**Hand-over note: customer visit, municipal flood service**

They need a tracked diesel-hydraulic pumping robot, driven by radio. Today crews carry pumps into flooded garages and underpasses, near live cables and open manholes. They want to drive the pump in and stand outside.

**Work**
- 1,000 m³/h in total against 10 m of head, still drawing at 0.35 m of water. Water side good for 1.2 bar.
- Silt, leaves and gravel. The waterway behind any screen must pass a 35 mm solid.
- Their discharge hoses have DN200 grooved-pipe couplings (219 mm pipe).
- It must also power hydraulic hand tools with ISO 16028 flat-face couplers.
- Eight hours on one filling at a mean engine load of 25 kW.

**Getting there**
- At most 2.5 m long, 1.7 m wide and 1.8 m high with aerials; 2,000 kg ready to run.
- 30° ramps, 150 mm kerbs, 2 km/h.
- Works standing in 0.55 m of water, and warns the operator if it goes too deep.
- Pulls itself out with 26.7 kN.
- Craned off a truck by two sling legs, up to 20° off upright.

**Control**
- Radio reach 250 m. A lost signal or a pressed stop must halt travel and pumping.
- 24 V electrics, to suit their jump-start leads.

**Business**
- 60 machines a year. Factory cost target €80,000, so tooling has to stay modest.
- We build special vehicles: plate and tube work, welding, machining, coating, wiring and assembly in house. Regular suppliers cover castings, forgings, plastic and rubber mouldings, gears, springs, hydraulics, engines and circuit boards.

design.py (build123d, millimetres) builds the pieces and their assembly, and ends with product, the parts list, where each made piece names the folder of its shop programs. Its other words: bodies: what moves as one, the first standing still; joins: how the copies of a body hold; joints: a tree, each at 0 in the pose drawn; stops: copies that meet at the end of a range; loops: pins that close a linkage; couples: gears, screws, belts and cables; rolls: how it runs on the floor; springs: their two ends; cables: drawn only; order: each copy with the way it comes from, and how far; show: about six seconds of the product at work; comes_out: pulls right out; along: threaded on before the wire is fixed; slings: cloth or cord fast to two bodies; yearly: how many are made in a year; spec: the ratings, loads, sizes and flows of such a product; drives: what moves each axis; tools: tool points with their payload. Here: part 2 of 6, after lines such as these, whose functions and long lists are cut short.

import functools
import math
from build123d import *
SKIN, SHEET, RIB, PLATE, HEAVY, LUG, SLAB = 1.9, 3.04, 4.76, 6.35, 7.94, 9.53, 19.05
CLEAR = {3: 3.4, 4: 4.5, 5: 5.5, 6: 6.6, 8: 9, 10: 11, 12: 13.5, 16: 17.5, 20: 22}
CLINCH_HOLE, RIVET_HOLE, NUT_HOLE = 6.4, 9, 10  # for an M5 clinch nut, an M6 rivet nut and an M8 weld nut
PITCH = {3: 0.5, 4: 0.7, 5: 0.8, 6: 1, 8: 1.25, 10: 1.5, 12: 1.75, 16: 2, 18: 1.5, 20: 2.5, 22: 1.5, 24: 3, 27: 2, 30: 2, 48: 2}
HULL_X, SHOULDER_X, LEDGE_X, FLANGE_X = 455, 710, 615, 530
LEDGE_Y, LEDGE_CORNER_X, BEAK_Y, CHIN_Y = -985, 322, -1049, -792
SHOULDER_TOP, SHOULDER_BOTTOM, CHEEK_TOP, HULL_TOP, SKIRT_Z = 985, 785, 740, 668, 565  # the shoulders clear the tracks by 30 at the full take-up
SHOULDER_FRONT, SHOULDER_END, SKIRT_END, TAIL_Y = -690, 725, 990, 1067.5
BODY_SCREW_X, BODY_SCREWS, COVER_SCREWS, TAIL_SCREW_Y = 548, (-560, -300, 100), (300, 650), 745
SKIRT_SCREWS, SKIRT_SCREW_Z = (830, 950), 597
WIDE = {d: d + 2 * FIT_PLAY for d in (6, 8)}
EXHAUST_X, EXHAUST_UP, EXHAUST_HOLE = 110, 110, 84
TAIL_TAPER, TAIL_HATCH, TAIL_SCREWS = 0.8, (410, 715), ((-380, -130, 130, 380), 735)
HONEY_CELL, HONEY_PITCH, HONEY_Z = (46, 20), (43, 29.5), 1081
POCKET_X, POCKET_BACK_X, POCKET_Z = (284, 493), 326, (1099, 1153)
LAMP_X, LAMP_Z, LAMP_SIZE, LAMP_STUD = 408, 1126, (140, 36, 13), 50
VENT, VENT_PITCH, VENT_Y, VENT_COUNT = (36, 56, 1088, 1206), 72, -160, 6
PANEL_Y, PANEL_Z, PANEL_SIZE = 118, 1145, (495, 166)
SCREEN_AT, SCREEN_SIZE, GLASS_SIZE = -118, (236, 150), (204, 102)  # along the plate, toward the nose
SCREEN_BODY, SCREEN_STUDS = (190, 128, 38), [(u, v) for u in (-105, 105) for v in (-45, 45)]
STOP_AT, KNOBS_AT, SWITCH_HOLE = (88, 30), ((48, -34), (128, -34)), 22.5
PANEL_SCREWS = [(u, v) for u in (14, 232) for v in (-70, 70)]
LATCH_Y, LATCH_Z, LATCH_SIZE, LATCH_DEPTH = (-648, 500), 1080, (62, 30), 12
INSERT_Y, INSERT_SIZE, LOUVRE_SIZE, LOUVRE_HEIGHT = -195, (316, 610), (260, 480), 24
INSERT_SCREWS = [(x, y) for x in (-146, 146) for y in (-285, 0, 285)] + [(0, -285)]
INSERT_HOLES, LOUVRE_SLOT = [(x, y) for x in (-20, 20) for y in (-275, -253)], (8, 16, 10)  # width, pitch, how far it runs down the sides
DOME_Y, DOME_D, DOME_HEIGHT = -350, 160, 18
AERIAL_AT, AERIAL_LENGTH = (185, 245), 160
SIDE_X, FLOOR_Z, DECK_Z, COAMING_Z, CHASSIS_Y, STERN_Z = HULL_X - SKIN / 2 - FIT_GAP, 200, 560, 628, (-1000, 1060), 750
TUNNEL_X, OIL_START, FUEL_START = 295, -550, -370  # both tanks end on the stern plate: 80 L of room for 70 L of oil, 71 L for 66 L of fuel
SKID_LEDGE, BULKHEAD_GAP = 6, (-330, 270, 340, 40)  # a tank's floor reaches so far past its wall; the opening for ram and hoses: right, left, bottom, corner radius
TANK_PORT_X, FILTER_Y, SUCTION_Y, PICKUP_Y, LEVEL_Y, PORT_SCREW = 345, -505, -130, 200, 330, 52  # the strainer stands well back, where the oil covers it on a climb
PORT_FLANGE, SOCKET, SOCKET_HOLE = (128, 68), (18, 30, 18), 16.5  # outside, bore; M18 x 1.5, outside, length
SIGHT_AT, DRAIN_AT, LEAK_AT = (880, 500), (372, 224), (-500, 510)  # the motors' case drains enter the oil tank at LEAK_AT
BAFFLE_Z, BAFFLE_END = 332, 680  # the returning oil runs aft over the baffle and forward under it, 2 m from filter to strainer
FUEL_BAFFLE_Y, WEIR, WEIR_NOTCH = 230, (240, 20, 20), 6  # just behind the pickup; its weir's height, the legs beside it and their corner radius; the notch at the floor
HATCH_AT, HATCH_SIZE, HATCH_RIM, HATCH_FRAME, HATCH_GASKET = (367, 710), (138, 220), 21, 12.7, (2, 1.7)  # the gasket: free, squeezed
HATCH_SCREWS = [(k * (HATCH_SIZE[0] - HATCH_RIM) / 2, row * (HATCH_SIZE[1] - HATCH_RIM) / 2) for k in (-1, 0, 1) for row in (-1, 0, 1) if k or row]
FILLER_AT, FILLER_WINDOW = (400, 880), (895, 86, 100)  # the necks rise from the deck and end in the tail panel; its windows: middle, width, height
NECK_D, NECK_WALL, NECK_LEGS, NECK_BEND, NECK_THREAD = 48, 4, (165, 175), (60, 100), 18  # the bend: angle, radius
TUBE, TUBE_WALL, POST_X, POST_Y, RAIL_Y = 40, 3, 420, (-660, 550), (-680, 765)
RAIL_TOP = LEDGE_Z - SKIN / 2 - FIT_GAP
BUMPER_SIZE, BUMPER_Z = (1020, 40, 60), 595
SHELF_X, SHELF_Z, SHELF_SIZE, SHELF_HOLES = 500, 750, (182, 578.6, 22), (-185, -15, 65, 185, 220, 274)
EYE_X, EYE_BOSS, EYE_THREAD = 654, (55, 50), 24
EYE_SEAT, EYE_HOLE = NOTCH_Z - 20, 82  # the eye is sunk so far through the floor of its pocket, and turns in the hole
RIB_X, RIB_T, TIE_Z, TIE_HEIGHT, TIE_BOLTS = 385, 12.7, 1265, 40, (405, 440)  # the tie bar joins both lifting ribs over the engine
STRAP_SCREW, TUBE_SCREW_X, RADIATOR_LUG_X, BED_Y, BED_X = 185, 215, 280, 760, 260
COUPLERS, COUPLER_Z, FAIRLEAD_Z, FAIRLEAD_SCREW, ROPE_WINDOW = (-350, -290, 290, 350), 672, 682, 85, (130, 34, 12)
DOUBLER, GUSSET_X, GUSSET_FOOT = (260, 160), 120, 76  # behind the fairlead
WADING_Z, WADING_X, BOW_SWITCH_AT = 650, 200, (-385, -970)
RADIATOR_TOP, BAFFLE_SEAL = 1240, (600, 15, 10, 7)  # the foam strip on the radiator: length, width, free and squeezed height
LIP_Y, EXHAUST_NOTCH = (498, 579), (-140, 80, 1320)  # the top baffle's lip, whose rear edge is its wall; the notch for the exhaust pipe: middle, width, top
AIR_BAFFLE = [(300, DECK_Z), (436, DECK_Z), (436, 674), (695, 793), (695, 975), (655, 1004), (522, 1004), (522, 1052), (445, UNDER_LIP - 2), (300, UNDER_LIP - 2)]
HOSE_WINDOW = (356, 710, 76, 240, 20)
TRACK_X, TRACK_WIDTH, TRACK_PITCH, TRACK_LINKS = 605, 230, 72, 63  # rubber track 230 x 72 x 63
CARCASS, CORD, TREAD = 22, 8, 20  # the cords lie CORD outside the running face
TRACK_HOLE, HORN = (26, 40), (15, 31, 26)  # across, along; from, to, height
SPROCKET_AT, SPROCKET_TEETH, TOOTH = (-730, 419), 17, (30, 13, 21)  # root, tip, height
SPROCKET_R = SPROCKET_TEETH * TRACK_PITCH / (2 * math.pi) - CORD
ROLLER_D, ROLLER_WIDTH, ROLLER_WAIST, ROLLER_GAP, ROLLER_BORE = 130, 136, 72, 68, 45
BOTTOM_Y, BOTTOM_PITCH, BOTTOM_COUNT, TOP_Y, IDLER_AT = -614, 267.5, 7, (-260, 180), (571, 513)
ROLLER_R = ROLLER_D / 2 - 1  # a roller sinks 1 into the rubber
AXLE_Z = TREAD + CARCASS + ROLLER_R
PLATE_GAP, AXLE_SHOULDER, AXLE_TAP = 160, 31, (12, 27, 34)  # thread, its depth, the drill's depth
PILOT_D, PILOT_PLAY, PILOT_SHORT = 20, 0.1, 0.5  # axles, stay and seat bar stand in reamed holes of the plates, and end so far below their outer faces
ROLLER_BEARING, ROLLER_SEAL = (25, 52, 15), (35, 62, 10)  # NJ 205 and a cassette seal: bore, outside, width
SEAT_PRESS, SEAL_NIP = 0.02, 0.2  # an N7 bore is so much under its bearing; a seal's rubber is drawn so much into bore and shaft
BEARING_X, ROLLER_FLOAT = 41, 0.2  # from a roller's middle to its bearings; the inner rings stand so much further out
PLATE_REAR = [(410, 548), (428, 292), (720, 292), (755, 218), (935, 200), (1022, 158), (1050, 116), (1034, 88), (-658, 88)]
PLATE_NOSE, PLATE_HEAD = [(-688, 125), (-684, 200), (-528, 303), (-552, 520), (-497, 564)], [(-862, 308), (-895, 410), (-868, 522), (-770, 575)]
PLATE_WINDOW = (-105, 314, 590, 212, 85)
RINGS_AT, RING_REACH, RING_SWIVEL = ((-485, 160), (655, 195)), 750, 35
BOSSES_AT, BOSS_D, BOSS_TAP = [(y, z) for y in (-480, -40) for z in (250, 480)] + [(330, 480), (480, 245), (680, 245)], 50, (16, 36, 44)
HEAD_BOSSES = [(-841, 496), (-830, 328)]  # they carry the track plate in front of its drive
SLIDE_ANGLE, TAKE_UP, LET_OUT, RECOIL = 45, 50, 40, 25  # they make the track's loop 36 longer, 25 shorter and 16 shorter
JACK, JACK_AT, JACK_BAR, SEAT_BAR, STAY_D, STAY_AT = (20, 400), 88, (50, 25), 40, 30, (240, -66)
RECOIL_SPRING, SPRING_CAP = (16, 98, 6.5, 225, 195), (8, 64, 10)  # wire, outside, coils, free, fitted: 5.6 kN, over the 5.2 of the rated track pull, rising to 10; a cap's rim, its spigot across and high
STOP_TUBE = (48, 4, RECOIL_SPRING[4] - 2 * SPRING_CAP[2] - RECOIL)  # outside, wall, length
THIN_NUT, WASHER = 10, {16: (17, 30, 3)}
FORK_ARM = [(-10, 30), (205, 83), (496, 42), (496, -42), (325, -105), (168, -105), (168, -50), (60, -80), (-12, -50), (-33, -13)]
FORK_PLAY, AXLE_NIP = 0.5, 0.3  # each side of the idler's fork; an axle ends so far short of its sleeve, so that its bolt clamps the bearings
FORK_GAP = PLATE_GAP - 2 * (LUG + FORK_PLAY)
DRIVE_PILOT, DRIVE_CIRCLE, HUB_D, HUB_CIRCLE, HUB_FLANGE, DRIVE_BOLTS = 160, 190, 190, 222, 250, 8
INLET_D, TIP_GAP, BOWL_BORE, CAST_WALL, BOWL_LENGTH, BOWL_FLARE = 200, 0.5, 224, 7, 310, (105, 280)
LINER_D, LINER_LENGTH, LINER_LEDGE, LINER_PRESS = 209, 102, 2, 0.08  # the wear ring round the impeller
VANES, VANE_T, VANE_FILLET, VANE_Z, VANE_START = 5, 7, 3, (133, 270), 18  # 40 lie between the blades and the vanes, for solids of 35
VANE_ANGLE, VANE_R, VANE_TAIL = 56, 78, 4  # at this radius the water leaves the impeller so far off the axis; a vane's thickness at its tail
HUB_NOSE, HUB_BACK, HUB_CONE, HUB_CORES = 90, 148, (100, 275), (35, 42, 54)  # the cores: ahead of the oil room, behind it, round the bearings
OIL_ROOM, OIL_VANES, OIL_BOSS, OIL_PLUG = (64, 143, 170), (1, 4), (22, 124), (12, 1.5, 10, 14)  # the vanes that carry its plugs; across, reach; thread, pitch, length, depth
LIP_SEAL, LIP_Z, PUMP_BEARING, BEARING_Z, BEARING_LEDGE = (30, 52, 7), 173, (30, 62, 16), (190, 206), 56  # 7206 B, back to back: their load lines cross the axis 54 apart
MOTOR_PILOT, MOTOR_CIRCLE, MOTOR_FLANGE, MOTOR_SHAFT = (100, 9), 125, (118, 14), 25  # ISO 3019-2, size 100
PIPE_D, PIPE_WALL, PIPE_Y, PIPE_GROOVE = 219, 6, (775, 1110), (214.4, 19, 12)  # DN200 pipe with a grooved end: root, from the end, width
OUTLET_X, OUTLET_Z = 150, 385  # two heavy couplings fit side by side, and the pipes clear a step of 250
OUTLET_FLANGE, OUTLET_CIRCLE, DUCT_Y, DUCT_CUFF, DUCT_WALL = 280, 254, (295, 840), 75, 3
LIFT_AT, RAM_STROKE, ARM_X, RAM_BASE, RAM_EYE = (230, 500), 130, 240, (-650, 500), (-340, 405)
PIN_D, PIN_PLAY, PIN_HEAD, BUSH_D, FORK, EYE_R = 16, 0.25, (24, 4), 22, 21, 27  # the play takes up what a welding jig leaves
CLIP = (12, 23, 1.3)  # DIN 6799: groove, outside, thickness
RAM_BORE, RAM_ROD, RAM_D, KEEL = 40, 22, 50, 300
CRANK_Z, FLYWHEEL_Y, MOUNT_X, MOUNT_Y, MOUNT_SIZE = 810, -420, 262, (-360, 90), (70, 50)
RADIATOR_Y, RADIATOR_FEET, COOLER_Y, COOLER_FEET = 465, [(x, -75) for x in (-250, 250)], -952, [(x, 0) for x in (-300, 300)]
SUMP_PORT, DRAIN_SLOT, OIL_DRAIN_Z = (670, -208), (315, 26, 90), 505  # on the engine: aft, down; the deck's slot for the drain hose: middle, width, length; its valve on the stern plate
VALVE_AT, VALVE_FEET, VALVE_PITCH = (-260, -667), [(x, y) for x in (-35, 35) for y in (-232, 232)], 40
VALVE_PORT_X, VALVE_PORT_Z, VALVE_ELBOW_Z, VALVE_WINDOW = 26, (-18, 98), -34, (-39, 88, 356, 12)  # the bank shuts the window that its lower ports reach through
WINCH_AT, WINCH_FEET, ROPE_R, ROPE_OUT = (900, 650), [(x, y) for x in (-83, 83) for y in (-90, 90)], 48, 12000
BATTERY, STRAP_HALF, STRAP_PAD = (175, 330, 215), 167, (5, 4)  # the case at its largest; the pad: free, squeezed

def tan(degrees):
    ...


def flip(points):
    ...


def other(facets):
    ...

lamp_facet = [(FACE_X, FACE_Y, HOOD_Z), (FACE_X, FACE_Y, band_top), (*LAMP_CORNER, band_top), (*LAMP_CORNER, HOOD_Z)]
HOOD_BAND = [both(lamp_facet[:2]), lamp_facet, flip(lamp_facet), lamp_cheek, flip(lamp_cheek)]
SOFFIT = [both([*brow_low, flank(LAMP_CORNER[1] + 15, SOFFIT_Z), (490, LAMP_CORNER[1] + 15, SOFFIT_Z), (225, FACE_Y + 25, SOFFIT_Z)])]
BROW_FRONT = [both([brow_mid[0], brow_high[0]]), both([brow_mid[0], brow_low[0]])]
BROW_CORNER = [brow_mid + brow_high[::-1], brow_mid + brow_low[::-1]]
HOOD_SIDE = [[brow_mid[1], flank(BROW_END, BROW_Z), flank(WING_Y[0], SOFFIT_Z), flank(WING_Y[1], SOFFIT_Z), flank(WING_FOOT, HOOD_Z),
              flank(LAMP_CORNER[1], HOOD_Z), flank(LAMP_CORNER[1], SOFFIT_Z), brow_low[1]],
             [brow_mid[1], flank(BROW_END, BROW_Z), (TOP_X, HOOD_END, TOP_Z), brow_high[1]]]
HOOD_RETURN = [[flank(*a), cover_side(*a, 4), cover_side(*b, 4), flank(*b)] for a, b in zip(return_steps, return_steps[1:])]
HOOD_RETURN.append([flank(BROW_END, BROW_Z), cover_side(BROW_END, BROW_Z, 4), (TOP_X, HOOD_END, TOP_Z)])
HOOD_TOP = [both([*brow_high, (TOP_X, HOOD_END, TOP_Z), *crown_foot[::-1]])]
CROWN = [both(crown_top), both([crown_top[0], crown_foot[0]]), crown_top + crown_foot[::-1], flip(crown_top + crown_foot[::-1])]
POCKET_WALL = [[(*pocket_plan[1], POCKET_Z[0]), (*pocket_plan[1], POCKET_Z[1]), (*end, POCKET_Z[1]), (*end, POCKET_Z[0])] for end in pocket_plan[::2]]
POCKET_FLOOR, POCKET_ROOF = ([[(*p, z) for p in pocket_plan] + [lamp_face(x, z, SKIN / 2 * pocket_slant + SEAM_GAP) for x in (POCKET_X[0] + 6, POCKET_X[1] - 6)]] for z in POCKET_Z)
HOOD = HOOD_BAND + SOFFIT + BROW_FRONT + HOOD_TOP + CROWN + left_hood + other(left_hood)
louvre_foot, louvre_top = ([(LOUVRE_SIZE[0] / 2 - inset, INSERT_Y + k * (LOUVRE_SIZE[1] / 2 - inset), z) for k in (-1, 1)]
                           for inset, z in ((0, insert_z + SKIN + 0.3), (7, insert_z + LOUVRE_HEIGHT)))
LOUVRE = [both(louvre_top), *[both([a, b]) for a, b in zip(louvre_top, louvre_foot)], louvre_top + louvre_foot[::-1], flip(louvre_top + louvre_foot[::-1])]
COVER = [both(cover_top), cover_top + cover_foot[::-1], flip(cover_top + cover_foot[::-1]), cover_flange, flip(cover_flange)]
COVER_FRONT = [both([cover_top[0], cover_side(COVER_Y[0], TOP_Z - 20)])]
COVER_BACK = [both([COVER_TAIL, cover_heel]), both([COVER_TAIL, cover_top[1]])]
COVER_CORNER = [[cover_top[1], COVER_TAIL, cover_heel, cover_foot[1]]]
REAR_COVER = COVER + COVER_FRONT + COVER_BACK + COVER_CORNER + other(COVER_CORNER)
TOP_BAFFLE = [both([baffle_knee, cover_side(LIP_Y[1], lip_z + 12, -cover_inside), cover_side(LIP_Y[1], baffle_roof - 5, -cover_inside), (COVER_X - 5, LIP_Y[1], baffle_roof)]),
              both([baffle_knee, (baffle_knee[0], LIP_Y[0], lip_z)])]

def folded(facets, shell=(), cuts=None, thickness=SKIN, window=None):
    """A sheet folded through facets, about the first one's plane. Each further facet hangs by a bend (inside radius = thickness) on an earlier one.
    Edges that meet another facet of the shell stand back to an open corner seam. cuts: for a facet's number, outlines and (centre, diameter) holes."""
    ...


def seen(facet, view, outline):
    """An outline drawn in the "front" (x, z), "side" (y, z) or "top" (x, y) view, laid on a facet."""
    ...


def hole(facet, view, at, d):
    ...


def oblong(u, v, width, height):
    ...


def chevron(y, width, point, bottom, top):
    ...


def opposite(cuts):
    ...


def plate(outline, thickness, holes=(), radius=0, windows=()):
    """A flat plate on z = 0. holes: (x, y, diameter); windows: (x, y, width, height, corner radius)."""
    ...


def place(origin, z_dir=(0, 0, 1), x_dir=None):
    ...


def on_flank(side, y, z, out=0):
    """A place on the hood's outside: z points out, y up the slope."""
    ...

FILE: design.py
# ================================================================ hood
def make_hood_band():
    width, height = HONEY_CELL
    cell = [(-width / 2, 0), (-width / 4, -height / 2), (width / 4, -height / 2), (width / 2, 0), (width / 4, height / 2), (-width / 4, height / 2)]
    comb = [seen(HOOD_BAND[0], "front", [(u + k * HONEY_PITCH[0], v + HONEY_Z + (row + k % 2 / 2) * HONEY_PITCH[1]) for u, v in cell]) for k in range(-4, 5) for row in range(3)]
    mouth = seen(lamp_facet, "front", oblong(sum(POCKET_X) / 2, sum(POCKET_Z) / 2, POCKET_X[1] - POCKET_X[0] - 3, POCKET_Z[1] - POCKET_Z[0] - SKIN))
    return folded(HOOD_BAND, HOOD, {0: comb, 1: [mouth], 2: [flip(mouth)]})


def make_soffit():
    return folded(SOFFIT, HOOD)


def make_brow_front():
    return folded(BROW_FRONT, HOOD)


def make_left_brow():
    return folded(BROW_CORNER, HOOD)


def make_right_brow():
    return folded(other(BROW_CORNER), HOOD)


def flank_points(side, y, z, outline):
    return [tuple((on_flank(side, y, z, -SKIN / 2) * Pos(u, v)).position) for u, v in outline]


def hood_side_cuts(side):
    vents = [seen(HOOD_SIDE[0], "side", chevron(VENT_Y - k * VENT_PITCH, *VENT)) for k in range(VENT_COUNT)]
    return (vents if side > 0 else other(vents)) + [flank_points(side, y, LATCH_Z, oblong(0, 0, LATCH_SIZE[0] - 7.2, LATCH_SIZE[1] - 7.2)) for y in LATCH_Y]


def make_left_hood_side():
    return folded(HOOD_SIDE, HOOD, {0: hood_side_cuts(1)})


def make_right_hood_side():
    window = flank_points(-1, PANEL_Y, PANEL_Z, [(-232, -66), (0, -66), (0, -56), (170, -56), (170, 56), (0, 56), (0, 66), (-232, 66)])
    return folded(other(HOOD_SIDE), HOOD, {0: hood_side_cuts(-1) + [window] + [(p, CLINCH_HOLE) for p in flank_points(-1, PANEL_Y, PANEL_Z, PANEL_SCREWS)]})


def make_left_hood_return():
    return folded(HOOD_RETURN, HOOD)


def make_right_hood_return():
    return folded(other(HOOD_RETURN), HOOD)


def make_hood_top():
    return folded(HOOD_TOP, HOOD)


def make_crown():
    hatch = seen(CROWN[0], "top", oblong(0, INSERT_Y, LOUVRE_SIZE[0] - 10, LOUVRE_SIZE[1] - 10))
    return folded(CROWN, HOOD, {0: [hatch, *[hole(CROWN[0], "top", (x, INSERT_Y + y), CLINCH_HOLE) for x, y in INSERT_SCREWS]]})


def make_pocket_wall():
    return folded(POCKET_WALL, HOOD, {0: [hole(POCKET_WALL[0], "front", (LAMP_X + k * LAMP_STUD, LAMP_Z), CLEAR[5] if k else 10) for k in (-1, 0, 1)]})


def make_pocket_floor():
    return folded(POCKET_FLOOR, HOOD)


def make_insert_frame():
    return plate(oblong(0, 0, *INSERT_SIZE), SKIN, [(*p, CLEAR[5]) for p in INSERT_SCREWS] + [(*p, CLEAR[4]) for p in INSERT_HOLES], 6, [(0, 0, LOUVRE_SIZE[0] - 10, LOUVRE_SIZE[1] - 10, 4)])


def make_louvre():
    """The slots run from a bridge in the middle over both edges into the sides; beside the dome they are only notches."""
    (width, pitch, down), (foot_x, _, foot), (top_x, _, top) = LOUVRE_SLOT, louvre_foot[0], louvre_top[0]
    lean = (foot_x - top_x) / (top - foot)
    end = [(top_x + down * lean + k * down, top - down + k * down * lean) for k in (-1, 1)]
    slots = []
    for y in (INSERT_Y + (k - 13) * pitch for k in range(27)):
        start = width if y > DOME_Y + DOME_D / 2 + width else DOME_D / 2 + 15
        section = [(x, y - width / 2, z) for x, z in ((start, top + down), (start, top - down), *end, (end[1][0], top + down))]
        slots += [Solid.extrude(Face(Wire.make_polygon(points)), (0, width, 0)) for points in (section, flip(section))]
    return folded(LOUVRE, cuts={0: [hole(LOUVRE[0], "top", (0, DOME_Y), 16.5)]}, window=Compound(slots))


def make_control_plate():
    holes = [(*p, CLEAR[5]) for p in PANEL_SCREWS] + [(*p, SWITCH_HOLE) for p in (STOP_AT, *KNOBS_AT)] + [(SCREEN_AT + u, v, CLEAR[4]) for u, v in SCREEN_STUDS]
    return plate(oblong(0, 0, *PANEL_SIZE), SHEET, holes, 8, [(SCREEN_AT, 0, SCREEN_BODY[0] + 1, SCREEN_BODY[1] + 1, 1)])


# ================================================================ rear cover
def make_rear_cover():
    slots = [seen(COVER[0], "top", oblong((k - (6 - row % 2) / 2) * 96, 285 + row * 28, 76, 14)) for row in range(13) for k in range(7 - row % 2)]
    slots += [seen(COVER[0], "top", oblong(k * 312, 285 + row * 28, 28, 14)) for row in range(1, 13, 2) for k in (-1, 1)]
    screws = [hole(COVER[3], "top", (BODY_SCREW_X, y), WIDE[6]) for y in COVER_SCREWS]
    return folded(COVER, REAR_COVER, {0: slots + [hole(COVER[0], "top", (k * AERIAL_AT[0], AERIAL_AT[1]), 12.5) for k in (-1, 1)], 3: screws, 4: opposite({0: screws})[0]})


def make_cover_front():
    return folded(COVER_FRONT, REAR_COVER)


def make_top_baffle():
    """A bulkhead in the rear cover, whose lip comes down on the radiator: with the air baffles it parts the fan's intake from the hot side."""
    x, width, top = EXHAUST_NOTCH
    return folded(TOP_BAFFLE, window=block((x - width / 2, x + width / 2), (LIP_Y[0] - 10, LIP_Y[1] + 10), (RADIATOR_TOP, top)))


def make_cover_back():
    louvres = [seen(COVER_BACK[1], "top", oblong(k * 190, 725 + row * 22, 176, 12)) for k in (-1, 0, 1) for row in range(7)]
    slots = [seen(COVER_BACK[0], "front", oblong(k * 190, 1105 + row * 26, 176, 14)) for k in (-1, 0, 1) for row in range(10) if k < 0 or row > 4]
    exhaust = hole(COVER_BACK[0], "front", (EXHAUST_X, RAIL_TOP + EXHAUST_UP), EXHAUST_HOLE)
    return folded(COVER_BACK, REAR_COVER, {0: slots + [exhaust], 1: louvres})


def make_cover_corner():
    vents = ([(735, 1385), (850, 1362), (855, 1325), (735, 1345)], [(735, 1325), (857, 1305), (765, 1235)], [(865, 1285), (885, 1180), (800, 1160), (790, 1225)])
    return folded(COVER_CORNER, REAR_COVER, {0: [seen(COVER_CORNER[0], "side", outline) for outline in vents]})


# ================================================================ tools for turned and bought pieces
def ring(count, d, start=0):
    return [(d / 2 * math.cos(a), d / 2 * math.sin(a)) for a in (math.radians(start + 360 * k / count) for k in range(count))]


def turned(profile, rounded=(), radius=3):
    """A solid of revolution about z, from (diameter, z) corners, some of them rounded."""
    with BuildPart() as piece:
        with BuildSketch(Plane.XZ) as section:
            Polygon(*[(d / 2, z) for d, z in profile], align=None)
            if rounded:
                fillet([section.vertices().sort_by_distance((d / 2, z))[0] for d, z in rounded], radius)
        revolve(axis=Axis.Z)
    return piece.part


def sleeve(outside, bore, length, edge=0.5, start=0):
    """The profile of a bush with its edges broken."""
    return [(d, start + z) for d, z in ((bore, edge), (bore + 2 * edge, 0), (outside - 2 * edge, 0), (outside, edge), (outside, length - edge),
                                        (outside - 2 * edge, length), (bore + 2 * edge, length), (bore, length - edge))]


def tapped(d, depth, drilled, z, way):
    """The profile of a blind tapped hole, from its mouth at z to the drill's point."""
    core = d - PITCH[d]
    return [(d, z), (d, z + way * depth), (core, z + way * depth), (core, z + way * drilled), (0, z + way * (drilled + core / 2 / tan(70)))]


def block(x, y, z):
    return Solid.make_box(x[1] - x[0], y[1] - y[0], z[1] - z[0], Plane((x[0], y[0], z[0])))


def rod(d, start, end):
    way = Vector(end) - Vector(start)
    return Solid.make_cylinder(d / 2, way.length, Plane(start, z_dir=way))


def post(d, z0, z1, x=0, y=0):
    return rod(d, (x, y, z0), (x, y, z1))


def hexagon(flats, z0, z1):
    return Solid.extrude(Face(Wire.make_polygon([(*p, z0) for p in ring(6, flats / math.cos(math.pi / 6))])), (0, 0, z1 - z0))


def unit(bodies, holes=()):
    """The outside of a bought unit."""
    with BuildPart() as piece:
        add(bodies)
        if holes:
            add(list(holes), mode=Mode.SUBTRACT)
    return piece.part


def square_tube(width, height, length, holes=()):
    """Box section along z; holes (z, diameter) in its +y wall."""
    with BuildPart() as piece:
        with BuildSketch():
            RectangleRounded(width, height, 4)
            RectangleRounded(width - 2 * TUBE_WALL, height - 2 * TUBE_WALL, 1, mode=Mode.SUBTRACT)
        extrude(amount=length)
        for z, d in holes:
            add(rod(d, (0, 0, z), (0, height, z)), mode=Mode.SUBTRACT)
    return piece.part


# ================================================================ standard parts
HEX = {4: (7, 2.8, 3.2), 5: (8, 3.5, 4.7), 6: (10, 4, 5.2), 8: (13, 5.3, 6.8), 10: (16, 6.4, 8.4), 12: (18, 7.5, 10.8), 16: (24, 10, 14.8), 20: (30, 12.5, 18)}  # flats, head, nut


def hex_bolt(d, length):
    return unit([hexagon(HEX[d][0], 0, HEX[d][1]), post(d, -length, 0)])


def cap_screw(d, length):
    return unit([post({3: 5.5, 4: 7, 6: 10, 8: 13, 10: 16}[d], 0, d), post(d, -length, 0)], [hexagon({3: 2.5, 4: 3, 6: 5, 8: 6, 10: 8}[d], 0.45 * d, d)])


def button_screw(d, length):
    across, high = {5: (9.5, 2.75), 6: (10.5, 3.3), 8: (14, 4.4)}[d]
    head = turned([(0, -length), (d, -length), (d, 0), (across, 0), (across, 0.15 * high), (0.9 * across, 0.4 * high), (0.6 * across, high), (0, high)])
    return unit([head], [hexagon(0.6 * d, 0.4 * high, high)])


def nut(d, height=None, flats=None):
    return unit([hexagon(flats or HEX[d][0], 0, height or HEX[d][2])], [post(d, 0, 30)])


def lock_nut(d):
    flats, _, height = HEX[d]
    return unit([hexagon(flats, 0, height), post(flats - 2, height, height + 0.3 * d)], [post(d, 0, 30)])


def washer(size):
    bore, outside, thickness = size
    return unit([post(outside, 0, thickness)], [post(bore, 0, thickness)])


def make_clinch_nut():
    return unit([post(8.7, 0, 2), post(CLINCH_HOLE, -0.9, 0)], [post(5, -1, 2)])


def make_weld_nut():
    return unit([hexagon(13, 0, 10), post(22.5, 0, 2)], [post(8, 0, 10)])


def make_rivet_nut():
    """Its thin head, its wider mouth and the collar that is upset behind the wall aren't drawn"""
    return unit([post(RIVET_HOLE, -14, 0)], [post(6, -14, 0)])


def make_weld_socket():
    return turned(sleeve(SOCKET[1], SOCKET[0], SOCKET[2]))


def inner_ring(size):
    bore, outside, width = size
    return unit([post((2 * bore + outside) / 3, 0, width)], [post(bore, 0, width)])


def outer_ring(size):
    """The rollers or balls and their cage are drawn as part of it"""
    bore, outside, width = size
    return unit([post(outside, 0, width)], [post((2 * bore + outside) / 3 + 0.6, 0, width)])


def shaft_seal(size):
    """A rubber-cased seal with a lip at each face."""
    bore, outside, width = size[0] - 2 * SEAL_NIP, size[1] + SEAL_NIP, size[2]
    return turned([(bore, 0), (outside - 1, 0), (outside, 0.5), (outside, width), (bore, width), (bore, width - 1.5), (bore + 4, width / 2), (bore, 1.5)])


def o_ring(bore, cord):
    with BuildPart() as piece:
        Torus((bore + cord) / 2, cord / 2)
    return piece.part


def make_clip():
    return unit([post(CLIP[1], 0, CLIP[2])], [post(CLIP[0], 0, CLIP[2]), block((0, 20), (-5.2, 5.2), (0, CLIP[2]))])


def key(size):
    width, height, length = size[:3]
    with BuildPart() as piece:
        with BuildSketch():
            SlotOverall(length, width)
        extrude(amount=height)
    return piece.part


# ================================================================ chassis
INNER_X, UNDER_DECK, TANK_FLOOR, QUARTER_Z = SIDE_X - PLATE, DECK_Z - PLATE, FLOOR_Z + HEAVY, HULL_TOP - 6
TANK_PORTS = [(TANK_PORT_X, y) for y in (FILTER_Y, SUCTION_Y)]
WINCH_BOLTS = [(x, WINCH_AT[0] + y) for x, y in WINCH_FEET]
DECK_BOLTS = {"Radiator bolt": [(x, RADIATOR_Y + y) for x, y in RADIATOR_FEET], "Cooler bolt": [(x, COOLER_Y + y) for x, y in COOLER_FEET],
             "Valve bolt": [(VALVE_AT[0] + x, VALVE_AT[1] + y) for x, y in VALVE_FEET]}
DECK_SOCKETS = [(-TANK_PORT_X, PICKUP_Y), (-TANK_PORT_X, LEVEL_Y), (TANK_PORT_X, LEVEL_Y)]
HATCH_WINDOW = (HATCH_SIZE[0] - 2 * HATCH_RIM, HATCH_SIZE[1] - 2 * HATCH_RIM, 20)
MOUNTS = [(k * MOUNT_X, y) for k in (-1, 1) for y in MOUNT_Y]

OUTLET_SCREWS = [(k * OUTLET_X + x, OUTLET_Z + z) for k in (-1, 1) for x, z in ring(4, OUTLET_CIRCLE, 45)]
DECK_NUTS = [p for group in DECK_BOLTS.values() for p in group]
SIDE_NUTS = [(y, SKIRT_SCREW_Z) for y in SKIRT_SCREWS]
STERN_NUTS = OUTLET_SCREWS + [(x, TAIL_SCREWS[1]) for x in TAIL_SCREWS[0]]


def make_chassis_side():
    outline = [(CHASSIS_Y[0], COAMING_Z), (CHASSIS_Y[0], 450), (CHIN_Y + 47, FLOOR_Z), (CHASSIS_Y[1], FLOOR_Z),
               (CHASSIS_Y[1], QUARTER_Z), (SKIRT_END - 20, QUARTER_Z), (SKIRT_END - 50, COAMING_Z)]
    return plate(outline, PLATE, [(*SPROCKET_AT, DRIVE_PILOT + 10), (*SIGHT_AT, SOCKET_HOLE), *[(*p, NUT_HOLE) for p in SIDE_NUTS], *[(*p, CLEAR[16]) for p in HEAD_BOSSES]])


def make_deck():
    holes = [(*p, d) for group, d in ((DECK_NUTS, NUT_HOLE), (MOUNTS, CLEAR[12]), (WINCH_BOLTS, CLEAR[10]), (DECK_SOCKETS, SOCKET_HOLE), (TANK_PORTS, PORT_FLANGE[1])) for p in group]
    holes += [(k * FILLER_AT[0], FILLER_AT[1], NECK_D - 2 * NECK_WALL) for k in (-1, 1)]
    windows = [(VALVE_AT[0], VALVE_AT[1] + VALVE_WINDOW[0], *VALVE_WINDOW[1:]), (*HATCH_AT, *HATCH_WINDOW), (0, *DRAIN_SLOT, 12)]
    return plate(oblong(0, sum(CHASSIS_Y) / 2, 2 * INNER_X, CHASSIS_Y[1] - CHASSIS_Y[0]), PLATE, holes, windows=windows)


def make_winch_bed():
    """Welded all round under the deck and to the stern plate, clear of the tanks and their seams: it takes the winch's bolts and its pull."""
    return plate(oblong(0, (BED_Y + CHASSIS_Y[1]) / 2, 2 * BED_X, CHASSIS_Y[1] - BED_Y), SLAB, [(*p, 10) for p in WINCH_BOLTS])


def make_port_flange():
    """Welded to the tank's top inside and out, so that the deck closes its two threads."""
    return flange_ring(*PORT_FLANGE, SLAB, 2, 2 * PORT_SCREW, 8, 90)


def make_stern_plate():
    holes = [(*p, NUT_HOLE) for p in STERN_NUTS] + [(WADING_X, WADING_Z, SOCKET_HOLE)] + [(x, COUPLER_Z, 27.5) for x in COUPLERS] + [(0, OIL_DRAIN_Z, 22.5)]
    holes += [row for k in (-1, 1) for row in ((k * OUTLET_X, OUTLET_Z, PIPE_D + 3), (k * FAIRLEAD_SCREW, FAIRLEAD_Z, CLEAR[8]), (k * DRAIN_AT[0], DRAIN_AT[1], SOCKET_HOLE))]
    outline = [(-SIDE_X, FLOOR_Z), (SIDE_X, FLOOR_Z), (SIDE_X, QUARTER_Z), (SIDE_X - 15, STERN_Z), (15 - SIDE_X, STERN_Z), (-SIDE_X, QUARTER_Z)]
    return plate(outline, PLATE, holes, windows=[(0, FAIRLEAD_Z, *ROPE_WINDOW)])


def make_doubler():
    """Behind the fairlead: with its two gussets it takes the winch's whole pull when the hook is run home."""
    return plate(oblong(0, DECK_Z + DOUBLER[1] / 2, *DOUBLER), SLAB, [(k * FAIRLEAD_SCREW, FAIRLEAD_Z, 8) for k in (-1, 1)], windows=[(0, FAIRLEAD_Z, *ROPE_WINDOW)])


def make_gusset():
    return plate([(0, 0), (0, DOUBLER[1]), (-12, DOUBLER[1]), (-GUSSET_FOOT, 12), (-GUSSET_FOOT, 0)], LUG)


def make_bulkhead():
    """The cross member ahead of the pumps. It joins both sides, closes the oil tank, and with the stern plate keeps the frame from twisting."""
    right, left, bottom, radius = BULKHEAD_GAP
    outline = [(-INNER_X, FLOOR_Z), (INNER_X, FLOOR_Z), (INNER_X, UNDER_DECK), (-INNER_X, UNDER_DECK)]
    return plate(outline, PLATE, windows=[((right + left) / 2, UNDER_DECK, left - right, 2 * (UNDER_DECK - bottom), radius)])


def tank_wall(start, holes=()):
    """The wall between a tank and the tunnel, from the floor to the deck."""
    return plate([(start, TANK_FLOOR), (CHASSIS_Y[1], TANK_FLOOR), (CHASSIS_Y[1], UNDER_DECK), (start, UNDER_DECK)], SHEET, holes)


def skid(start):
    """A tank's floor, which is the hull's skid plate too: it bears half the machine's weight on one stone."""
    width = INNER_X - TUNNEL_X + SKID_LEDGE
    return plate(oblong(0, (start + CHASSIS_Y[1]) / 2, width, CHASSIS_Y[1] - start), HEAVY)


def make_oil_tank_wall():
    return tank_wall(OIL_START, [(*LEAK_AT, SOCKET_HOLE)])


def make_oil_tank_skid():
    return skid(OIL_START)


def make_tank_baffle():
    """It lies level in the oil tank; the suction strainer reaches through it."""
    left, front = TUNNEL_X + SHEET + 0.5, OIL_START
    return plate([(left, front), (INNER_X, front), (INNER_X, BAFFLE_END), (left, BAFFLE_END)], SHEET, [(TANK_PORT_X, SUCTION_Y, PORT_FLANGE[1])])


def hatch(thickness, d, window=True):
    """A layer of the oil tank's clean-out hatch."""
    return plate(oblong(0, 0, *HATCH_SIZE), thickness, [(*p, d) for p in HATCH_SCREWS], 10, [(0, 0, *HATCH_WINDOW)] * window)


def make_hatch_frame():
    """Welded to the deck inside and out, so that the deck closes its threads."""
    return hatch(HATCH_FRAME, 6)


def make_hatch_gasket():
    return hatch(HATCH_GASKET[0], CLEAR[6])


def make_hatch_lid():
    return hatch(RIB, CLEAR[6], window=False)


def make_fuel_tank_wall():
    return tank_wall(FUEL_START)


def make_fuel_tank_skid():
    return skid(FUEL_START)


TANK_SECTION = [(TUNNEL_X + SHEET, TANK_FLOOR), (INNER_X, TANK_FLOOR), (INNER_X, UNDER_DECK), (TUNNEL_X + SHEET, UNDER_DECK)]


def make_tank_end():
    """The front of the fuel tank."""
    return plate(TANK_SECTION, PLATE)


def make_fuel_baffle():
    """It keeps fuel round the pickup through a climb. The tank fills over its weir, and levels out and drains through its notch."""
    height, leg, radius = WEIR
    middle, width = (INNER_X + TUNNEL_X + SHEET) / 2, INNER_X - TUNNEL_X - SHEET
    opening = (middle, UNDER_DECK, width - 2 * leg, 2 * (UNDER_DECK - TANK_FLOOR - height), radius)
    return plate(TANK_SECTION, SHEET, windows=[opening, (middle, TANK_FLOOR, WEIR_NOTCH, 2 * WEIR_NOTCH, 1)])


def neck_mouth():
    """The end of a filler neck, from its foot; z points out of it."""
    angle, radius = NECK_BEND
    return Pos(0, radius, NECK_LEGS[0]) * Rot(-angle, 0, 0) * Pos(0, -radius, NECK_LEGS[1])


def make_filler_neck():
    with BuildPart() as piece:
        with BuildLine(Plane.YZ) as path:
            Line((0, 0), (0, NECK_LEGS[0]))
            bend = CenterArc((NECK_BEND[1], NECK_LEGS[0]), NECK_BEND[1], 180, -NECK_BEND[0])
            PolarLine(bend @ 1, NECK_LEGS[1], 90 - NECK_BEND[0])
        with BuildSketch():
            Circle(NECK_D / 2)
            Circle(NECK_D / 2 - NECK_WALL, mode=Mode.SUBTRACT)
        sweep(path=path.line)
    return piece.part


BOSS_LENGTH = TRACK_X - PLATE_GAP / 2 - HEAVY - SIDE_X


def make_track_boss():
    return turned([(0, 0), (BOSS_D - 2, 0), (BOSS_D, 1), (BOSS_D, BOSS_LENGTH - 1), (BOSS_D - 2, BOSS_LENGTH), *tapped(*BOSS_TAP, BOSS_LENGTH, -1)])


def make_eye_boss():
    d, length = EYE_BOSS
    return turned([(EYE_THREAD, 0), (d - 2, 0), (d, 1), (d, length - 1), (d - 2, length), (EYE_THREAD, length)])


def lug(toe):
    """One cheek of a fork under the deck; its foot reaches so far to the front. It is reamed on the bench, and welded on a mandrel in a jig."""
    height = UNDER_DECK - LIFT_AT[1]
    with BuildPart() as piece:
        with BuildSketch():
            Circle(EYE_R)
            Polygon((-EYE_R, 0), (EYE_R, 0), (EYE_R + 18, height), (-toe, height), (-toe, height - 10), align=None)
            Circle(PIN_D / 2, mode=Mode.SUBTRACT)
        extrude(amount=LUG)
    return piece.part


def make_lift_lug():
    return lug(100)


def make_ram_lug():
    return lug(KEEL)


def make_post():
    return square_tube(TUBE, TUBE, RAIL_TOP - TUBE - DECK_Z)


CROSS_HALF = BODY_SCREW_X - TUBE / 2
CROSS_SCREWS = [k * x for x in (TUBE_SCREW_X, RADIATOR_LUG_X) for k in (-1, 1)]
RAIL_SCREWS = (*BODY_SCREWS, *COVER_SCREWS, TAIL_SCREW_Y)


def make_cross_tube():
    return square_tube(TUBE, TUBE, 2 * CROSS_HALF, [(CROSS_HALF + x, RIVET_HOLE) for x in CROSS_SCREWS])


def make_rail():
    return square_tube(TUBE, TUBE, RAIL_Y[1] - RAIL_Y[0], [(y - RAIL_Y[0], RIVET_HOLE) for y in RAIL_SCREWS])


def make_bumper():
    return square_tube(*BUMPER_SIZE[1:], BUMPER_SIZE[0])


def make_lifting_rib():
    top, half, seat_z, tip = EYE_SEAT - 6, EYE_BOSS[0] / 2 + 0.1, EYE_SEAT - EYE_BOSS[1], SHOULDER_X - 12
    head = TIE_Z + TIE_HEIGHT / 2
    outline = [(RIB_X, DECK_Z), (INNER_X - 6, DECK_Z), (INNER_X, DECK_Z + 6), (INNER_X, HULL_TOP + 6), (tip, SHOULDER_BOTTOM + 6), (tip, top), (EYE_X + half, top), (EYE_X + half, seat_z), (EYE_X - half, seat_z),
               (EYE_X - half, top), (CROSS_HALF + 30, top), (CROSS_HALF, top + 30), (CROSS_HALF, RAIL_TOP - 9), (515, RAIL_TOP + 6), (515, 1190), (460, head), (RIB_X, head)]
    return plate(outline, RIB_T, [(520, 825, 90), *[(x, TIE_Z, CLEAR[12]) for x in TIE_BOLTS]])


def make_tie_bar():
    return plate(oblong(0, 0, 2 * TIE_BOLTS[1] + 36, TIE_HEIGHT), SLAB, [(k * x, 0, 12) for x in TIE_BOLTS for k in (-1, 1)])


def make_air_baffle():
    """It closes the body beside the radiator, so that the hot air doesn't come back to the fan."""
    return plate(AIR_BAFFLE, SKIN, windows=[HOSE_WINDOW])


def make_shelf_bracket():
    top, heel, tip = SHELF_Z - SHEET / 2, POST_X - TUBE / 2, SHELF_X + SHELF_SIZE[0] / 2 - 6
    return plate([(heel, top - 70), (heel + TUBE, top - 70), (tip, top - 12), (tip, top), (heel, top)], PLATE)


def make_shelf():
    width, length, lip = SHELF_SIZE
    floor = [(x, y, 0) for x, y in oblong(0, 0, width - SHEET, length)]
    lips = [[(x, -length / 2, 0), (x, length / 2, 0), (x, length / 2, lip), (x, -length / 2, lip)] for x in (floor[0][0], floor[1][0])]
    return folded([floor, *lips], cuts={0: [((0, y, 0), RIVET_HOLE) for y in SHELF_HOLES]}, thickness=SHEET)


def make_battery_strap():
    half, foot = STRAP_HALF, -BATTERY[2] - STRAP_PAD[1]
    strip = lambda a, b: [(-20, *a), (20, *a), (20, *b), (-20, *b)]
    facets = [strip((-half, 0), (half, 0))] + [strip((k * half, 0), (k * half, foot)) for k in (-1, 1)] + [strip((k * half, foot), (k * (STRAP_SCREW + 14), foot)) for k in (-1, 1)]
    return folded(facets, cuts={3 + i: [((0, k * STRAP_SCREW, foot), CLEAR[6])] for i, k in enumerate((-1, 1))}, thickness=SHEET)


# ================================================================ tracks
def tangent(a, b):
    """The bearing (radians) of the normal to the outer tangent from circle a to circle b, going anticlockwise in (y, z)."""
    return math.atan2(b[1] - a[1], b[0] - a[0]) - math.acos((a[2] - b[2]) / math.dist(a[:2], b[:2]))


BOTTOM = [(BOTTOM_Y + k * BOTTOM_PITCH, AXLE_Z) for k in range(BOTTOM_COUNT)]
LOOP = [(*SPROCKET_AT, SPROCKET_R), (*BOTTOM[0], ROLLER_R), (*BOTTOM[-1], ROLLER_R), (*IDLER_AT, ROLLER_R)]
NORMALS = [tangent(a, b) % (2 * math.pi) for a, b in zip(LOOP, LOOP[1:] + LOOP[:1])]
TOP = [(y, IDLER_AT[1] - (y - IDLER_AT[0]) / math.tan(NORMALS[3])) for y in TOP_Y]
SPRING_AT = JACK_AT + JACK_BAR[1] + SPRING_CAP[0]
CAGE_END = SPRING_AT + RECOIL_SPRING[4] + SPRING_CAP[0]
SEAT_AT = (CAGE_END + 3 * THIN_NUT + LET_OUT + SEAT_BAR / 2, 0)
SLIDE_WAY = (0, -math.cos(math.radians(SLIDE_ANGLE)), -math.sin(math.radians(SLIDE_ANGLE)))
GUIDES = [(IDLER_AT[0] + down * SLIDE_WAY[1] - across * SLIDE_WAY[2], IDLER_AT[1] + down * SLIDE_WAY[2] + across * SLIDE_WAY[1]) for down, across in (STAY_AT, SEAT_AT)]


def round_loop(k, angle, out):
    y, z, r = LOOP[k % 4]
    return (y + (r + out) * math.cos(angle), z + (r + out) * math.sin(angle))


def wraps():
    """For each wheel at a corner: where the track comes on, the angle it wraps, and the length of the straight that follows."""
    return [(NORMALS[k - 1], (NORMALS[k] - NORMALS[k - 1]) % (2 * math.pi), math.dist(round_loop(k, NORMALS[k], 0), round_loop(k + 1, NORMALS[k], 0))) for k in range(4)]


TRACK_LENGTH = sum(wrap * (LOOP[k][2] + CORD) + straight for k, (_, wrap, straight) in enumerate(wraps()))


def along_track(s, out):
    """The point s along the cords from the top of the sprocket and so far outside the running face."""
    s %= TRACK_LENGTH
    for k, (start, wrap, straight) in enumerate(wraps()):
        arc = wrap * (LOOP[k][2] + CORD)
        if s <= arc:
            return round_loop(k, start + wrap * s / arc, out)
        if s <= arc + straight + 1e-6:
            y, z = round_loop(k, NORMALS[k], out)
            return (y - (s - arc) * math.sin(NORMALS[k]), z + (s - arc) * math.cos(NORMALS[k]))
        s -= arc + straight


def loop_face(out):
    edges = []
    for k, (start, wrap, _) in enumerate(wraps()):
        edges += [Edge.make_three_point_arc(*[round_loop(k, start + wrap * f, out) for f in (0, 0.5, 1)]), Edge.make_line(round_loop(k, NORMALS[k], out), round_loop(k + 1, NORMALS[k], out))]
    return Face(Wire(edges))


def make_track():
    """Rubber track: a carcass with sprocket holes, two rows of staggered chevrons outside and guide horns inside. z runs across it."""
    pitch, half = TRACK_LENGTH / TRACK_LINKS, TRACK_WIDTH / 2

    def lump(s, rows):
        """A ruled solid through sections (across, along, half length at the root, at the tip, root level, tip level)."""
        return Solid.make_loft([Wire.make_polygon([(*along_track(s + shift + k * w, level), z) for k, w, level in ((-1, root, low), (1, root, low), (1, tip, high), (-1, tip, high))])
                                for z, shift, root, tip, low, high in rows], ruled=True)

    lumps, holes = [], []
    for link in range(TRACK_LINKS):
        s, top = link * pitch, CARCASS + TREAD
        for side in (-1, 1):
            lumps.append(lump(s + side * pitch / 4, [(side * z, side * shift, 18, 11, CARCASS - 6, level) for z, shift, level in ((19, 13, top), (62, -13, top), (half - 12, 11, top), (half - 1, 16, top - 12))]))
            lumps.append(lump(s + pitch / 2, [(side * z, 0, 15, 8, 5, -HORN[2]) for z in HORN[:2]]))
        holes.append(lump(s, [(k * TRACK_HOLE[0] / 2, 0, TRACK_HOLE[1] / 2, TRACK_HOLE[1] / 2 - 6, -6, CARCASS + 4) for k in (-1, 1)]))
    with BuildPart() as piece:
        extrude(loop_face(CARCASS) - loop_face(0), amount=half, both=True)
        add(holes, mode=Mode.SUBTRACT, clean=False)
        add(lumps, clean=False)
    return piece.part


AXLE_HOLES = [(*p, PILOT_D) for p in BOTTOM + TOP + GUIDES]


def make_outer_track_plate():
    return plate(PLATE_REAR + PLATE_NOSE, HEAVY, AXLE_HOLES + [(*p, CLEAR[16]) for p in RINGS_AT], 12, [PLATE_WINDOW])


def make_inner_track_plate():
    drive = [(SPROCKET_AT[0] + y, SPROCKET_AT[1] + z, CLEAR[12]) for y, z in ring(DRIVE_BOLTS, DRIVE_CIRCLE, 22.5)] + [(*SPROCKET_AT, DRIVE_PILOT + 0.5)]
    return plate(PLATE_REAR + PLATE_HEAD, HEAVY, AXLE_HOLES + drive + [(*p, CLEAR[16]) for p in BOSSES_AT], 12)


def make_sprocket():
    root, tip, height = TOOTH
    with BuildPart() as piece:
        with BuildSketch():
            Circle(SPROCKET_R)
            with PolarLocations(0, SPROCKET_TEETH):
                Polygon((SPROCKET_R - 2, -root / 2), (SPROCKET_R + height, -tip / 2), (SPROCKET_R + height, tip / 2), (SPROCKET_R - 2, root / 2), align=None)
            Circle(HUB_D / 2 + 0.3, mode=Mode.SUBTRACT)
            with PolarLocations(HUB_CIRCLE / 2, DRIVE_BOLTS):
                Circle(CLEAR[12] / 2, mode=Mode.SUBTRACT)
        extrude(amount=SLAB)
    return piece.part


SEAL_X, SLEEVE_X = BEARING_X + ROLLER_BEARING[2] + 2, BEARING_X + ROLLER_FLOAT + ROLLER_BEARING[2]
ROLLER_SEAT = [(ROLLER_SEAL[1] + 1.6, ROLLER_WIDTH / 2), (ROLLER_SEAL[1], ROLLER_WIDTH / 2 - 0.8), (ROLLER_SEAL[1], SEAL_X),
               (ROLLER_BEARING[1] + 1.6, SEAL_X), (ROLLER_BEARING[1] - SEAT_PRESS, SEAL_X - 0.8), (ROLLER_BEARING[1] - SEAT_PRESS, BEARING_X)]


def make_roller():
    """Road wheel, carrier roller and idler; it is packed with grease between its two seals."""
    half, gap = ROLLER_WIDTH / 2, ROLLER_GAP / 2
    side = [(ROLLER_WAIST, gap), (ROLLER_D, gap), (ROLLER_D, half - 2), (ROLLER_D - 4, half), *ROLLER_SEAT, (ROLLER_BORE, BEARING_X)]
    return turned(side + [(d, -z) for d, z in side[::-1]])


def pilot_tip(gap, wall):
    """From the middle to the end of a pilot, between two walls that stand a gap apart."""
    return gap / 2 + wall - PILOT_SHORT


def pilot(tip, shoulder):
    d = PILOT_D - PILOT_PLAY
    return [(d - 2, tip), (d, tip - 1), (d, shoulder)]


def tapped_bar(end):
    """A bar with two like ends, tapped at both; end: its profile from the tip inward."""
    end = tapped(*AXLE_TAP, end[0][1], -1)[::-1] + end
    return turned(end + [(d, -z) for d, z in end[::-1]])


def axle_end(gap, wall):
    """One end of a fixed axle, from its pilot to the shoulder between the bearings."""
    nip, d = gap / 2 - AXLE_NIP, ROLLER_BEARING[0]
    return [*pilot(pilot_tip(gap, wall), nip), (d - 2, nip), (d, nip - 1), (d, BEARING_X + ROLLER_FLOAT), (AXLE_SHOULDER, BEARING_X + ROLLER_FLOAT)]


def make_axle():
    return tapped_bar(axle_end(PLATE_GAP, HEAVY))


def make_idler_axle():
    return tapped_bar(axle_end(FORK_GAP, LUG))


def make_axle_sleeve():
    return turned(sleeve(ROLLER_SEAL[0], ROLLER_BEARING[0] + 0.1, PLATE_GAP / 2 - SLEEVE_X, 1))


def make_idler_sleeve():
    return turned(sleeve(ROLLER_SEAL[0], ROLLER_BEARING[0] + 0.1, FORK_GAP / 2 - SLEEVE_X, 1))


PLATE_PILOT = pilot(pilot_tip(PLATE_GAP, HEAVY), PLATE_GAP / 2)
STAY_END = [*PLATE_PILOT, (STAY_D - 2, PLATE_GAP / 2), (STAY_D, PLATE_GAP / 2 - 1)]


def make_stay():
    return tapped_bar(STAY_END)


def make_fork_arm():
    """Its slots run on the stay and the seat bar, greased. The idler is its origin: the track presses the axle's pilot into the end of an open slot."""
    slot = lambda at, size, radius: (at[0] + (TAKE_UP - LET_OUT) / 2, at[1], size + TAKE_UP + LET_OUT + 2, size + 0.5, radius)
    with BuildPart() as piece:
        add(plate(FORK_ARM, LUG, radius=12, windows=[slot(STAY_AT, STAY_D, STAY_D / 2), slot(SEAT_AT, SEAT_BAR, 1)]))
        with BuildSketch():
            with Locations((-PILOT_D - 0.15, 0)):
                SlotCenterToCenter(2 * PILOT_D, PILOT_D + 0.2)
        extrude(amount=LUG, mode=Mode.SUBTRACT)
    return piece.part


def cross_bar(width, height, length, d):
    """A bar along z, with a hole for the jack screw along x in its middle."""
    with BuildPart() as piece:
        Box(height, width, length)
        with Locations(Plane.YZ):
            Hole(d / 2)
    return piece.part


def make_jack_bar():
    """The jack screw slides through it when the spring gives."""
    return cross_bar(*JACK_BAR, FORK_GAP, CLEAR[JACK[0]])


def make_seat_bar():
    """Piloted and bolted between the track plates; the jack screw turns in it."""
    tip = PLATE_PILOT[0][1]
    with BuildPart() as piece:
        add(cross_bar(SEAT_BAR, SEAT_BAR, PLATE_GAP, JACK[0]))
        add([turned([(d, k * z) for d, z in ((0, tip), *PLATE_PILOT, (0, PLATE_GAP / 2))]) for k in (-1, 1)])
        add([turned([(0, k * tip), *tapped(*AXLE_TAP, k * tip, -k)]) for k in (-1, 1)], mode=Mode.SUBTRACT)
    return piece.part


CAP_PROFILE = [(SPRING_CAP[1] - 4, SPRING_CAP[0] + SPRING_CAP[2]), (SPRING_CAP[1], SPRING_CAP[0] + SPRING_CAP[2] - 2), (SPRING_CAP[1], SPRING_CAP[0]), (RECOIL_SPRING[1], SPRING_CAP[0])]


def make_spring_cap():
    return turned([(JACK[0] + 1, CAP_PROFILE[0][1]), *CAP_PROFILE, (RECOIL_SPRING[1], 0), (JACK[0] + 1, 0)])


def make_stop_tube():
    """Welded on the lower cap, inside the spring; the upper cap meets it at the end of the recoil."""
    outside, wall, length = STOP_TUBE
    return turned([(outside - 2 * wall, 0), (outside, 0), (outside, length), (outside - 2 * wall, length)])


def make_recoil_spring():
    wire, outside, _, _, fitted = RECOIL_SPRING
    return turned([(outside - 2 * wire, 0), (outside, 0), (outside, fitted), (outside - 2 * wire, fitted)])


HUB_SEAT = PLATE_GAP / 2 - SLAB / 2  # from the inner plate to the sprocket


def make_drive_case():
    """Piston motor, brake and spindle of a track drive; z = 0 is the face on the inner plate."""
    return unit([post(DRIVE_CIRCLE + 28, 0, 22), post(DRIVE_PILOT, -14, 0), post(146, -120, -14), block((-55, 55), (-40, 40), (-165, -120)), post(120, 22, 120)],
                [post(12, 0, 22, *p) for p in ring(DRIVE_BOLTS, DRIVE_CIRCLE, 22.5)])


def make_drive_hub():
    shell = turned([(120.2, 22.5), (HUB_D - 0.1, 22.5), (HUB_D - 0.1, HUB_SEAT - 20), (HUB_FLANGE, HUB_SEAT - 20), (HUB_FLANGE, HUB_SEAT), (HUB_D - 0.1, HUB_SEAT), (HUB_D - 0.1, 170),
                    (HUB_D - 12, 176), (0, 176), (0, 120.5), (120.2, 120.5)])
    return unit([shell], [post(12, HUB_SEAT - 20, HUB_SEAT, *p) for p in ring(DRIVE_BOLTS, HUB_CIRCLE)] + [Pos(0, y, 0) * hexagon(8, 171, 176) for y in (-60, 60)])


def make_lashing_ring():
    """A swivel lashing point with its ring folded up."""
    reach = RING_REACH - TRACK_X - PLATE_GAP / 2 - HEAVY
    with BuildPart() as piece:
        add([post(38, 0, 24), hexagon(24, 24, 33), post(16, -28, 0)])
        with Locations(Plane((0, 36, (reach - 6 + 12) / 2), x_dir=(1, 0, 0), z_dir=(0, -(reach - 18), 60))):
            Torus(35.5, 6)
    return piece.part


# ================================================================ water pumps
THROAT = INLET_D + 2 * TIP_GAP
PILOT_Z = BOWL_LENGTH - MOTOR_PILOT[1]
MOTOR_TAP = (10, 24, 30)
NUT_Z = BEARING_Z[1] + PUMP_BEARING[2]
OIL_WAYS = [place((0, 0, sum(OIL_ROOM[1:]) / 2), (*ring(VANES, 2, VANE_START)[k], 0), (0, 0, -1)) for k in OIL_VANES]  # the upper one fills the oil room, the lower one drains it


def vane_turn(z):
    """How far round (radians) a guide vane lies from its tail at z. Its camber is a circular arc, from the swirl's angle to the axis."""
    radius = (VANE_Z[1] - VANE_Z[0]) / math.sin(math.radians(VANE_ANGLE))
    return (radius - math.sqrt(radius ** 2 - (VANE_Z[1] - z) ** 2)) / VANE_R


def vane_section(x):
    """A vane's section on a plane at x from the axis: a round nose, a thinner tail. Every line of the vane is radial, like those of the blades."""
    nose, tail, middle = VANE_Z[0] + VANE_T / 2, VANE_Z[1] - VANE_TAIL / 2, vane_turn(VANE_Z[0]) / 2
    camber = lambda z: Vector(x, x * math.tan(vane_turn(z) - middle), z)
    rows = [(camber(z), (camber(z + 0.01) - camber(z - 0.01)).normalized(), (VANE_T - (VANE_T - VANE_TAIL) * t ** 4) / 2) for t in (k / 10 for k in range(11)) for z in [nose + t * (tail - nose)]]
    flanks = [[at + Vector(k, 0, 0).cross(way) * half for at, way, half in rows] for k in (-1, 1)]
    ends = [Edge.make_three_point_arc(flanks[0][i], rows[i][0] + rows[i][1] * (k * rows[i][2]), flanks[1][i]) for i, k in ((0, -1), (-1, 1))]
    return Face(Wire([*[Edge.make_spline(flank, [rows[0][1], rows[-1][1]]) for flank in flanks], *ends]))


def guide_vane():
    """From inside the hub to inside the casing; it crosses +x at the height of the oil ways."""
    envelope = turned([(0, BOWL_FLARE[0]), (LINER_D + CAST_WALL - LINER_LEDGE, BOWL_FLARE[0]), (BOWL_BORE + CAST_WALL, BOWL_FLARE[1]), (0, BOWL_FLARE[1])])
    with BuildPart() as piece:
        loft([vane_section(x) for x in (HUB_NOSE / 2 - CAST_WALL, BOWL_BORE / 2 + CAST_WALL)], ruled=True)
        add(envelope, mode=Mode.INTERSECT)
    return Rot(0, 0, math.degrees(vane_turn(VANE_Z[0]) / 2 - vane_turn(sum(OIL_ROOM[1:]) / 2))) * piece.part
